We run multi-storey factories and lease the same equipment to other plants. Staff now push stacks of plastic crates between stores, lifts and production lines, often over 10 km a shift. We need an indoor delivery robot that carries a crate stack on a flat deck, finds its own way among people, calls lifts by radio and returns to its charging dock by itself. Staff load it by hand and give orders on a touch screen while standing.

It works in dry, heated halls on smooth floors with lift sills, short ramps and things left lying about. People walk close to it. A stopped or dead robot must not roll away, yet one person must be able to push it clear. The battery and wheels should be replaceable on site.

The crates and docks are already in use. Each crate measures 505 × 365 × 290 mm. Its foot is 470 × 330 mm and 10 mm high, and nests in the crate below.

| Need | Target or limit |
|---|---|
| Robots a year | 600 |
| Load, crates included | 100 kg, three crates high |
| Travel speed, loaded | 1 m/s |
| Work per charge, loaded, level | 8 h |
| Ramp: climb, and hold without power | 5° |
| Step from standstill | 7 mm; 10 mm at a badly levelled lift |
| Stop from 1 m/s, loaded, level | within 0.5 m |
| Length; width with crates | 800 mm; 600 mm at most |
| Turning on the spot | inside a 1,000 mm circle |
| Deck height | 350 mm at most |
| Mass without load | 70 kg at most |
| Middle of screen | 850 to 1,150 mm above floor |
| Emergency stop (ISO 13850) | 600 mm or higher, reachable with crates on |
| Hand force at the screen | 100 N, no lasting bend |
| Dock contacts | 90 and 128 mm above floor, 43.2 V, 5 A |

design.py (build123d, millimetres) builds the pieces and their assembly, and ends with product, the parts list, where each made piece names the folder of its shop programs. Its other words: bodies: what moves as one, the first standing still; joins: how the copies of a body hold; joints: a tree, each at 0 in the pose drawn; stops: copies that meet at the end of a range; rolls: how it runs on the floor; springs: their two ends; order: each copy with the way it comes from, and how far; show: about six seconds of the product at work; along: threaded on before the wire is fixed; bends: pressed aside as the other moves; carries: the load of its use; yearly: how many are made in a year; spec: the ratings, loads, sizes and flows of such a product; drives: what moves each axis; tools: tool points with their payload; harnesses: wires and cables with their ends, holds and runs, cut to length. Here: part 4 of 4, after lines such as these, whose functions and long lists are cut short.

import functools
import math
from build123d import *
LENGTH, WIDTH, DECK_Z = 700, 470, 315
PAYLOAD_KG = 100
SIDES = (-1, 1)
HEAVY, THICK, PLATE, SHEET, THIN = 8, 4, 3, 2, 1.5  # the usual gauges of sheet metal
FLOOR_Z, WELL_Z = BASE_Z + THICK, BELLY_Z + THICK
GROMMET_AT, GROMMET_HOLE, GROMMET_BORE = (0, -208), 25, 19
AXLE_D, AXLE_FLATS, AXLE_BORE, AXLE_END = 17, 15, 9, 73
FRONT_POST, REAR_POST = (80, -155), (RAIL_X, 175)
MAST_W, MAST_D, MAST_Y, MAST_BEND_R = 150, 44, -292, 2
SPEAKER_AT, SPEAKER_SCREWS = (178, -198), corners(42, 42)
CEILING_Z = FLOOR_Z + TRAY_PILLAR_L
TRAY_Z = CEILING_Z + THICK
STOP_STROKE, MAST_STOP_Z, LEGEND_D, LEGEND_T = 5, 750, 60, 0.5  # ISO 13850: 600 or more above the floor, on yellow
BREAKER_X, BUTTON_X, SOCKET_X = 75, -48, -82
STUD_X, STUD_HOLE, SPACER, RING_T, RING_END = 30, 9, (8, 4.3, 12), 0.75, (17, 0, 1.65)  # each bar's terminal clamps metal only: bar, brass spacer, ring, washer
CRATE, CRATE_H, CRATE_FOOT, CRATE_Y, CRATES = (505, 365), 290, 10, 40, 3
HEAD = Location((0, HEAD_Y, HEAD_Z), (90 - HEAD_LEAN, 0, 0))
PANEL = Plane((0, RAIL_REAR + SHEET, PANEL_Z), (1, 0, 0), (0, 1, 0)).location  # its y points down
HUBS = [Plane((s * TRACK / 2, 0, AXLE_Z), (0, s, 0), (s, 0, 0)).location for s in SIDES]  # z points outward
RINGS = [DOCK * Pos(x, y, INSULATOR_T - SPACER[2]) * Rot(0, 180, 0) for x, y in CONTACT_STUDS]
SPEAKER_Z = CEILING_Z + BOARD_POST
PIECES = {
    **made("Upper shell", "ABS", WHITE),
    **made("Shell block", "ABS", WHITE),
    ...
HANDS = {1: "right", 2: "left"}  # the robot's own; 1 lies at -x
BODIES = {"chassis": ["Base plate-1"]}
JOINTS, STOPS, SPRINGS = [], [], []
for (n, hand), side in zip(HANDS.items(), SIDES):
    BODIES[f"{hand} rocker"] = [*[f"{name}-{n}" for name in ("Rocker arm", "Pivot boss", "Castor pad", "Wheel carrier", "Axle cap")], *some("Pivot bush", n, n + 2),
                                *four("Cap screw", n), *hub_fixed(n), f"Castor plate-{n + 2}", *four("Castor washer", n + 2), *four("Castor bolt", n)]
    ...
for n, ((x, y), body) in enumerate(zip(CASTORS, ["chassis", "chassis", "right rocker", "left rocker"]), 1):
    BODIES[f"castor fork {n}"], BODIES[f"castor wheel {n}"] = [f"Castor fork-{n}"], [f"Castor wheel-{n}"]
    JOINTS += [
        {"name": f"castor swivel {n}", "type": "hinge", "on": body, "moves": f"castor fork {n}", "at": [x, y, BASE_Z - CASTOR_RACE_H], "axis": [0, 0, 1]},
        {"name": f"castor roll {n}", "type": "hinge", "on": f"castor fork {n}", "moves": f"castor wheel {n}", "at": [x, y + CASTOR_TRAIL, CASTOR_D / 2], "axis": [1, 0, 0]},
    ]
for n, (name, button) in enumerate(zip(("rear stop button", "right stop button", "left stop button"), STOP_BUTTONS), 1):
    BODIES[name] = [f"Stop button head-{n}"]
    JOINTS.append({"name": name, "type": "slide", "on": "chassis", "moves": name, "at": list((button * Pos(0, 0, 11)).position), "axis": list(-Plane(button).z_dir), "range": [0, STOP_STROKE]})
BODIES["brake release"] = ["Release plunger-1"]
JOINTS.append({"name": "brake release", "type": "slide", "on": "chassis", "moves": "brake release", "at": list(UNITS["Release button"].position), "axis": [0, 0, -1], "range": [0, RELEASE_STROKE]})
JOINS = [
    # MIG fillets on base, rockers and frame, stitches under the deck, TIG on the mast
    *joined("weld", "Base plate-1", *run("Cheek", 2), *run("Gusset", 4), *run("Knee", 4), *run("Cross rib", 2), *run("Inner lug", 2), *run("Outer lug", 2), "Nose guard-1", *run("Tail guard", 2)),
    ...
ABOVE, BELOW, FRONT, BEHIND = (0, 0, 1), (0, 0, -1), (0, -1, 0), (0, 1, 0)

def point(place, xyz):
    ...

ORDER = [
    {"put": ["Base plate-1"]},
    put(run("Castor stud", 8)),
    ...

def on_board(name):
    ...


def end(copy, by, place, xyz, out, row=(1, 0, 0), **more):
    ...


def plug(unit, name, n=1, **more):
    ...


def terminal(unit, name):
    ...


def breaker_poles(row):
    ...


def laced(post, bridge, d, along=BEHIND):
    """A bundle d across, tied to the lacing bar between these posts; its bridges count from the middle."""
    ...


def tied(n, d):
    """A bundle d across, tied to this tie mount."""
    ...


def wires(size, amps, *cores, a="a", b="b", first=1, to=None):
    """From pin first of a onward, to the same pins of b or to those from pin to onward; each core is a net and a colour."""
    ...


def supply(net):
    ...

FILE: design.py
def lead(name, after, a, b, via, contents, tie=None, cover=None):
    """A harness from end a to end b: wires, or one ready-made cable."""
    route = ["a", *[list(step) if isinstance(step, tuple) else step for step in via], "b"]
    return {"name": name, "after": after, "ends": {"a": a, "b": b}, "holds": {"tie": tie} if tie else {}, "runs": [{"via": route, "cover": cover} if cover else route],
            **({"cables": [{**contents, "from": "a", "to": "b"}]} if isinstance(contents, dict) else {"wires": contents})}


def ranger_wires(n, first):
    return wires("AWG26", 0.12, ("+3V3", "orange"), (f"RANGE{n}", "white"), ("GND", "black"), b=f"sensor {n}", first=first, to=1)


def tail_harness(n, side):
    """One light, one tail sensor and, on the left, the safety edge; it comes off with the skirt."""
    sensor = f"sensor {n + 2}"
    harness = {
        "name": f"Tail {HANDS[n]}", "after": FITTED,
        "ends": {"a": on_board(f"tail {n}"), "b": plug("LED bar", "in", n), sensor: plug("Tail sensor", "io", n)},
        "holds": {"tie": laced(REAR_POST, side * 15, 4, (side, 0, 0)), "wall": tied(n + 9, 3.4)},
        "runs": [{"via": ["a", 205, [side * 102, 40, 255], [side * 112, 140, 260], "tie"], "cover": "ties"}, ["tie", 205, [side * 172, 152, 250], [side * 207, 150, 150], "b"],
                 {"via": ["tie", 270, [side * 152, 200, 250], [side * 110, 290, 195], [side * 78, 322, 150], "wall"], "cover": "ties"}, ["wall", 45, sensor]],
        "wires": wires("AWG24", 0.35, ("AUX12", "red"), (f"LIGHT{n}", "blue")) + ranger_wires(n + 2, 3),
    }
    if side > 0:
        harness["ends"]["edge"] = plug("Safety edge", "io")
        harness["runs"].append(["wall", 70, "edge"])
        harness["wires"] += wires("AWG26", 0.01, ("EDGE", "brown"), ("GND", "black"), b="edge", first=6, to=1)
    return harness


def motor_harness(n, side):
    return {
        "name": f"Motor {HANDS[n]}", "after": FITTED,
        "ends": {"a": end(f"Hub axle-{n}", "lead", HUBS[n - 1], (0, 0, -AXLE_END), BELOW),
                 "b": plug("Servo drive", f"phases {side}"), "c": plug("Servo drive", f"encoder {side}"), "brake": on_board(f"brake {n}")},
        "holds": {"tie": tied(n, 8), "bar": laced(REAR_POST, side * 11, 2.8)},
        "runs": [{"via": ["a", 180, [side * 88, 35, 88], [side * 90, 105, 110], "tie"], "cover": "braid"}, ["tie", 64, "b"], ["tie", 98, [side * 55, 185, 128], "c"],
                 ["tie", 195, [side * 102, 195, 140], [side * 100, 200, 230], "bar", 175, [side * 86, 55, 258], "brake"]],
        "wires": wires("AWG16 silicone", 7.5, (f"U{n}", "yellow"), (f"V{n}", "green"), (f"W{n}", "blue"))
        + wires("AWG24 silicone", 0.55, ("BRAKE_HI", "orange"), (f"BRAKE_LO{n}", "brown"), b="brake", first=11, to=1),
        "cables": [{"kind": "7x0.08 screened robot cable", "d": 3.6, "from": "a", "to": "c",
                    "cores": [[f"{net}{n}", str(pin + 3), str(pin), colour, 0.05] for pin, (net, colour) in enumerate(ENCODER, 1)]}],
    }


MAIN = ("GND", "black"), ("VBAT", "red")
ENCODER = ("ENC_5V_", "red"), ("ENC_0V_", "black"), ("ENC_A", "white"), ("ENC_B", "grey"), ("HALL_U", "yellow"), ("HALL_V", "green"), ("HALL_W", "blue")
CAN = ("CANH", "yellow"), ("CANL", "green"), ("CAN_REF", "black")
SERIAL = ("TXD", "white"), ("RXD", "green"), ("GND", "brown")
PATCH = {"kind": "Cat6 slim patch cable", "d": 3.8}
FITTED = "Bracket screw-1"  # all units stand, and upper shell and deck are still off
HARNESSES = [
    *[motor_harness(n, side) for n, side in zip(HANDS, SIDES)],
    lead("Battery", FITTED, plug("Battery", "out"), terminal("Fuse holder", "in"), [115, (-45, 175, 195)], wires("AWG12 silicone", 17, *MAIN)),
    lead("Breaker feed", FITTED, terminal("Fuse holder", "out"), breaker_poles(1), [180, (35, 185, 205)], wires("AWG12 silicone", 17, *MAIN)),
    lead("Board feed", FITTED, on_board("battery"), breaker_poles(-1), [150, (68, 85, 282), "tie", 104], wires("AWG12 silicone", 17, *MAIN), laced(REAR_POST, 8, 9.2)),
    lead("Contactor feed", FITTED, on_board("drive"), terminal("Contactor", "in"), [150, (46, 85, 282), "tie", 170, (58, 215, 218), (100, 238, 188)], wires("AWG12 silicone", 15, *MAIN), laced(REAR_POST, 5, 9.2)),
    lead("Drive feed", FITTED, terminal("Contactor", "out"), plug("Servo drive", "supply"), [115, (84, 280, 190)], wires("AWG12 silicone", 15, ("DRIVE-", "black"), ("DRIVE+", "red"))),
    lead("Coil", FITTED, on_board("coil"), plug("Contactor", "coil"), [145, (25, 80, 260), "tie", 170, (45, 235, 205)],
         wires("AWG22", 0.2, ("COIL_HI", "orange"), ("COIL_LO", "brown"), ("OPENED", "white"), ("GND", "black")), laced(REAR_POST, 3, 3.8)),
    lead("CAN", FITTED, on_board("can"), plug("Servo drive", "can"), [145, (10, 80, 260), "tie", 150, (10, 225, 215)], wires("AWG24", 0.05, *CAN), laced(REAR_POST, 1, 3.8), "twisted"),
    lead("Stop", "Stop button contacts-1", on_board("stop"), plug("Stop button contacts", "io"), [145, (-6, 80, 260), "tie", 155, (38, 265, 245)],
         wires("AWG22", 0.2, ("AUX12", "red"), ("STOP_A", "white")) + wires("AWG22", 1.1, ("BRAKE_ON", "violet"), ("STOP_B", "grey"), first=3), laced(REAR_POST, -1, 3.8)),
    lead("Power button", FITTED, on_board("button"), end("Power button-1", "solder", PANEL, (BUTTON_X, 0, -33), BELOW, pitch=5), [145, (-20, 80, 260), "tie", 120],
         wires("AWG22", 0.01, ("BUTTON", "violet"), ("ENABLE", "white")), laced(REAR_POST, -3, 3.2)),
    lead("Charge socket", FITTED, on_board("socket"), end("Charge socket-1", "solder", PANEL, (SOCKET_X, 0, -SHEET - 12), BELOW, pitch=7), [140, (-34, 80, 263), "tie", 139],
         wires("AWG18 silicone", 5, *supply("CHARGER")), laced(REAR_POST, -5, 4.6)),
    lead("Converter", FITTED, on_board("converter"), plug("Converter", "io"), [145, (-68, 80, 266), "tie", 150, (-100, 232, 215)],
         wires("AWG18 silicone", 2, *supply("VCONV")) + wires("AWG22", 0.01, ("ENABLE", "white"), first=3) + wires("AWG18 silicone", 6.3, ("+12V", "yellow"), ("GND", "black"), first=4), laced(REAR_POST, -9, 6)),
    {"name": "Dock", "after": "Ring terminal-1",  # its rings go on at the bench, and it comes off with the skirt
     "ends": {"a": {**on_board("dock"), "after": FITTED},
              **{name: end(f"Contact screw-{n + 4}", "ring M4", RINGS[n - 1], RING_END, (1, 0, 0), ABOVE, drawn=f"Ring terminal-{n}") for name, n in (("plus", 1), ("minus", 2))}},
     "holds": {"tie": {**laced(REAR_POST, -7, 4.6), "after": FITTED}, "fork": {"at": [-18, 322, 155], "along": list(BELOW)}},
     "runs": [["a", 140, [-48, 80, 263], "tie", 200, [-50, 260, 205], "fork", 50, "plus"], ["fork", 90, [-18, 334, 110], "minus"]],
     "wires": [["DOCK", "a.1", "plus.1", "AWG18 silicone red", 5], ["GND", "a.2", "minus.1", "AWG18 silicone black", 5]]},
    *[tail_harness(n, side) for n, side in zip(HANDS, SIDES)],
    lead("BMS", FITTED, on_board("bms"), plug("Battery", "data"), [110, (60, -85, 255)], wires("AWG24", 0.05, *CAN), cover="twisted"),
    lead("Computer supply", FITTED, on_board("computer"), plug("Computer", "supply"), [120, (-55, -80, 262), "tie", 130, (-45, -188, 200)], wires("AWG20", 2.1, *supply("PC12")), laced(FRONT_POST, -6, 3.6)),
    lead("Serial", FITTED, on_board("com"), plug("Computer", "com"), [125, (-38, -80, 264), "tie", 130, (-36, -204, 230)],
         {"kind": "3x0.14 screened cable", "d": 4, "cores": [[net, str(pin), str(pin), colour, 0.01] for pin, (net, colour) in enumerate(SERIAL, 1)]}, laced(FRONT_POST, -4, 4)),
    {"name": "Nose", "after": FITTED,
     "ends": {"a": on_board("nose"), "b": plug("Lidar", "supply"), **{f"sensor {n}": plug("Range sensor", "io", n) for n in HANDS}},
     "holds": {"tie": laced(FRONT_POST, -1, 4.6), "fork": {"at": [4, GROMMET_AT[1], 86], "along": list(BELOW)}, **{f"base {n}": tied(n + 7, 2.8) for n in HANDS}},
     "runs": [{"via": ["a", 120, [-13, -80, 262], "tie", 205, [2, -202, 215], [4, GROMMET_AT[1], CEILING_Z], [4, GROMMET_AT[1], FLOOR_Z], "fork"], "cover": "ties"}, ["fork", 65, [8, -228, 70], "b"],
              *[["fork", 95 - 5 * side, [side * 32, -212, 72], f"base {n}", 115, [side * 66, -305, 82], f"sensor {n}"] for n, side in zip(HANDS, SIDES)]],
     "wires": wires("AWG24", 0.2, *supply("LIDAR12")) + ranger_wires(1, 3) + ranger_wires(2, 6)},
    lead("Router supply", FITTED, on_board("router"), plug("Router", "supply"), [120, (45, -80, 260), "tie", 160, (100, -205, 200)], wires("AWG24", 0.4, *supply("ROUTER12")), laced(FRONT_POST, 5, 2.8)),
    lead("Lidar data", FITTED, plug("Lidar", "lan"), plug("Computer", "lidar"), [172, (-3, GROMMET_AT[1], FLOOR_Z), (-3, GROMMET_AT[1], CEILING_Z)], PATCH),
    lead("Network", "Pillar screw-5", plug("Computer", "lan"), plug("Router", "lan"), [150, (12, -265, 195)], PATCH),
    lead("Speaker", "Pillar screw-5", plug("Computer", "sound", keyed="red housing"), end("Speaker-1", "solder", Pos(*SPEAKER_AT, SPEAKER_Z), (-27, 0, 17), (-1, 0, 0), BEHIND, pitch=6), [145, (0, -242, TRAY_Z + 6.5), "tie", 100],
         wires("AWG24", 1, ("SPK+", "red"), ("SPK-", "black")), tied(3, 3), "twisted"),
    {"name": "Mast", "after": "Mast bolt-1",
     "ends": {"a": on_board("head"), "router": plug("Router", "head"), "computer": plug("Computer", "usb"), "camera": plug("Depth camera", "usb", after="Camera screw-1"),
              "b": plug("Head computer", "supply", after="Head computer screw-1"), "head": plug("Head computer", "lan", after="Head computer screw-1"),
              **{hand: plug("Stop button contacts", "io", n + 1, keyed="either way round") for n, hand in HANDS.items()}, "release": plug("Release button", "io")},
     "holds": {"tie": laced(FRONT_POST, 2, 5.2), "fork": {"at": [0, MAST_Y, 280], "along": list(ABOVE)}, **{f"mast {n}": tied(n + 3, 9) for n in range(1, 5)}},
     "runs": [["a", 120, [17, -80, 262], "tie", 165, [6, -260, 245], "fork"], ["router", 160, [25, MAST_Y, 195], "fork"], ["computer", 135, [-12, MAST_Y, 205], "fork"],
              {"via": ["fork", 95, "mast 1", 143, "mast 2", 143, "mast 3", 143, "mast 4"], "cover": "braid"}, ["mast 4", 100, "camera"],
              ["mast 3", 140, [-36, -292, 720], "right"], ["mast 3", 140, [36, -292, 720], "left"], ["mast 3", 160, [-10, -285, 712], [0, -255, 724], "release"],
              ["mast 4", 205, [-14, -283, 880], point(HEAD, (-20, 42, 0)), "head"], ["mast 4", 220, [0, -283, 880], point(HEAD, (0, 50, 0)), "b"]],
     "wires": wires("AWG22", 0.9, *supply("HEAD12"))
     + [["STOP_A", "a.3", "right.1", "AWG22 white", 0.2], ["STOP_C", "right.2", "left.1", "AWG22 white", 0.2],
        ["STOP_E", "left.2", "release.3", "AWG24 brown", 0.2], ["COIL_HI", "a.4", "release.4", "AWG24 orange", 0.2],
        ["STOP_B", "a.5", "right.3", "AWG22 grey", 1.1], ["STOP_D", "right.4", "left.3", "AWG22 grey", 1.1], ["BRAKE_HI", "a.6", "left.4", "AWG22 violet", 1.1]]
     + wires("AWG24", 1.1, ("RELEASE_FEED", "yellow"), ("RELEASE", "blue"), b="release", first=7, to=1),
     "cables": [{**PATCH, "from": "router", "to": "head"}, {"kind": "USB cable", "d": 3.8, "from": "computer", "to": "camera", "amps": 0.4}]},
    lead("Screen", "Head computer screw-1", plug("Head computer", "screen"), plug("Screen", "in"), [90, point(HEAD, (28, 60, 21))], {"kind": "FFC 40-way 0.5 pitch"}),
]

# ---------------------------------------------------------------- product
product = {
    "name": "Factory delivery robot, 100 kg, with crate stack",
    "yearly": 600,
    "pieces": PIECES,
    "bodies": BODIES,
    "joins": JOINS,
    "joints": JOINTS,
    "stops": STOPS,
    "springs": SPRINGS,
    "bends": [[f"Toe buffer-{n}", f"Rocker arm-{n}"] for n in HANDS],
    # Direct drive, with no gearing. The speed is the motor's highest; the robot travels at 1 m/s, or 675 degrees a second.
    "drives": [{"joint": f"{hand} wheel", "by": [f"Hub stator-{n}", f"Hub magnet ring-{n}"], "rated": 7, "peak": 18, "speed": 1500, "brake": True} for n, hand in HANDS.items()],
    "rolls": {"along": list(FRONT), "wheels": [[f"{hand} wheel", f"Tyre-{n}"] for n, hand in HANDS.items()] + [[f"castor roll {n}", f"Castor wheel-{n}"] for n in range(1, 5)]},
    "tools": [{"on": "Deck plate-1", "at": [0, CRATE_Y, DECK_Z], "payload_kg": PAYLOAD_KG}],
    "carries": [{"on": ["Deck plate-1"], "newtons": round(9.81 * PAYLOAD_KG)}],
    "harnesses": HARNESSES,
    "order": ORDER,
    "show": [
        {"light": True, "seconds": 0.4},
        {"move": {"roll": 600}, "seconds": 2},
        {"move": {"roll": 540, **{f"castor swivel {n}": 180 for n in range(1, 5)}}, "seconds": 0.7},
        {"move": {"roll": 380}, "seconds": 1.8},
        {"move": {"roll": 480, **{f"castor swivel {n}": 360 for n in range(1, 5)}}, "seconds": 0.7},
        {"move": {"right stop button": STOP_STROKE}, "seconds": 0.4},
    ],
    "spec": {"size": [None, LENGTH, None], "grams": 51000, "volts": 38.4, "watts": 470, "run_hours": 8},
}
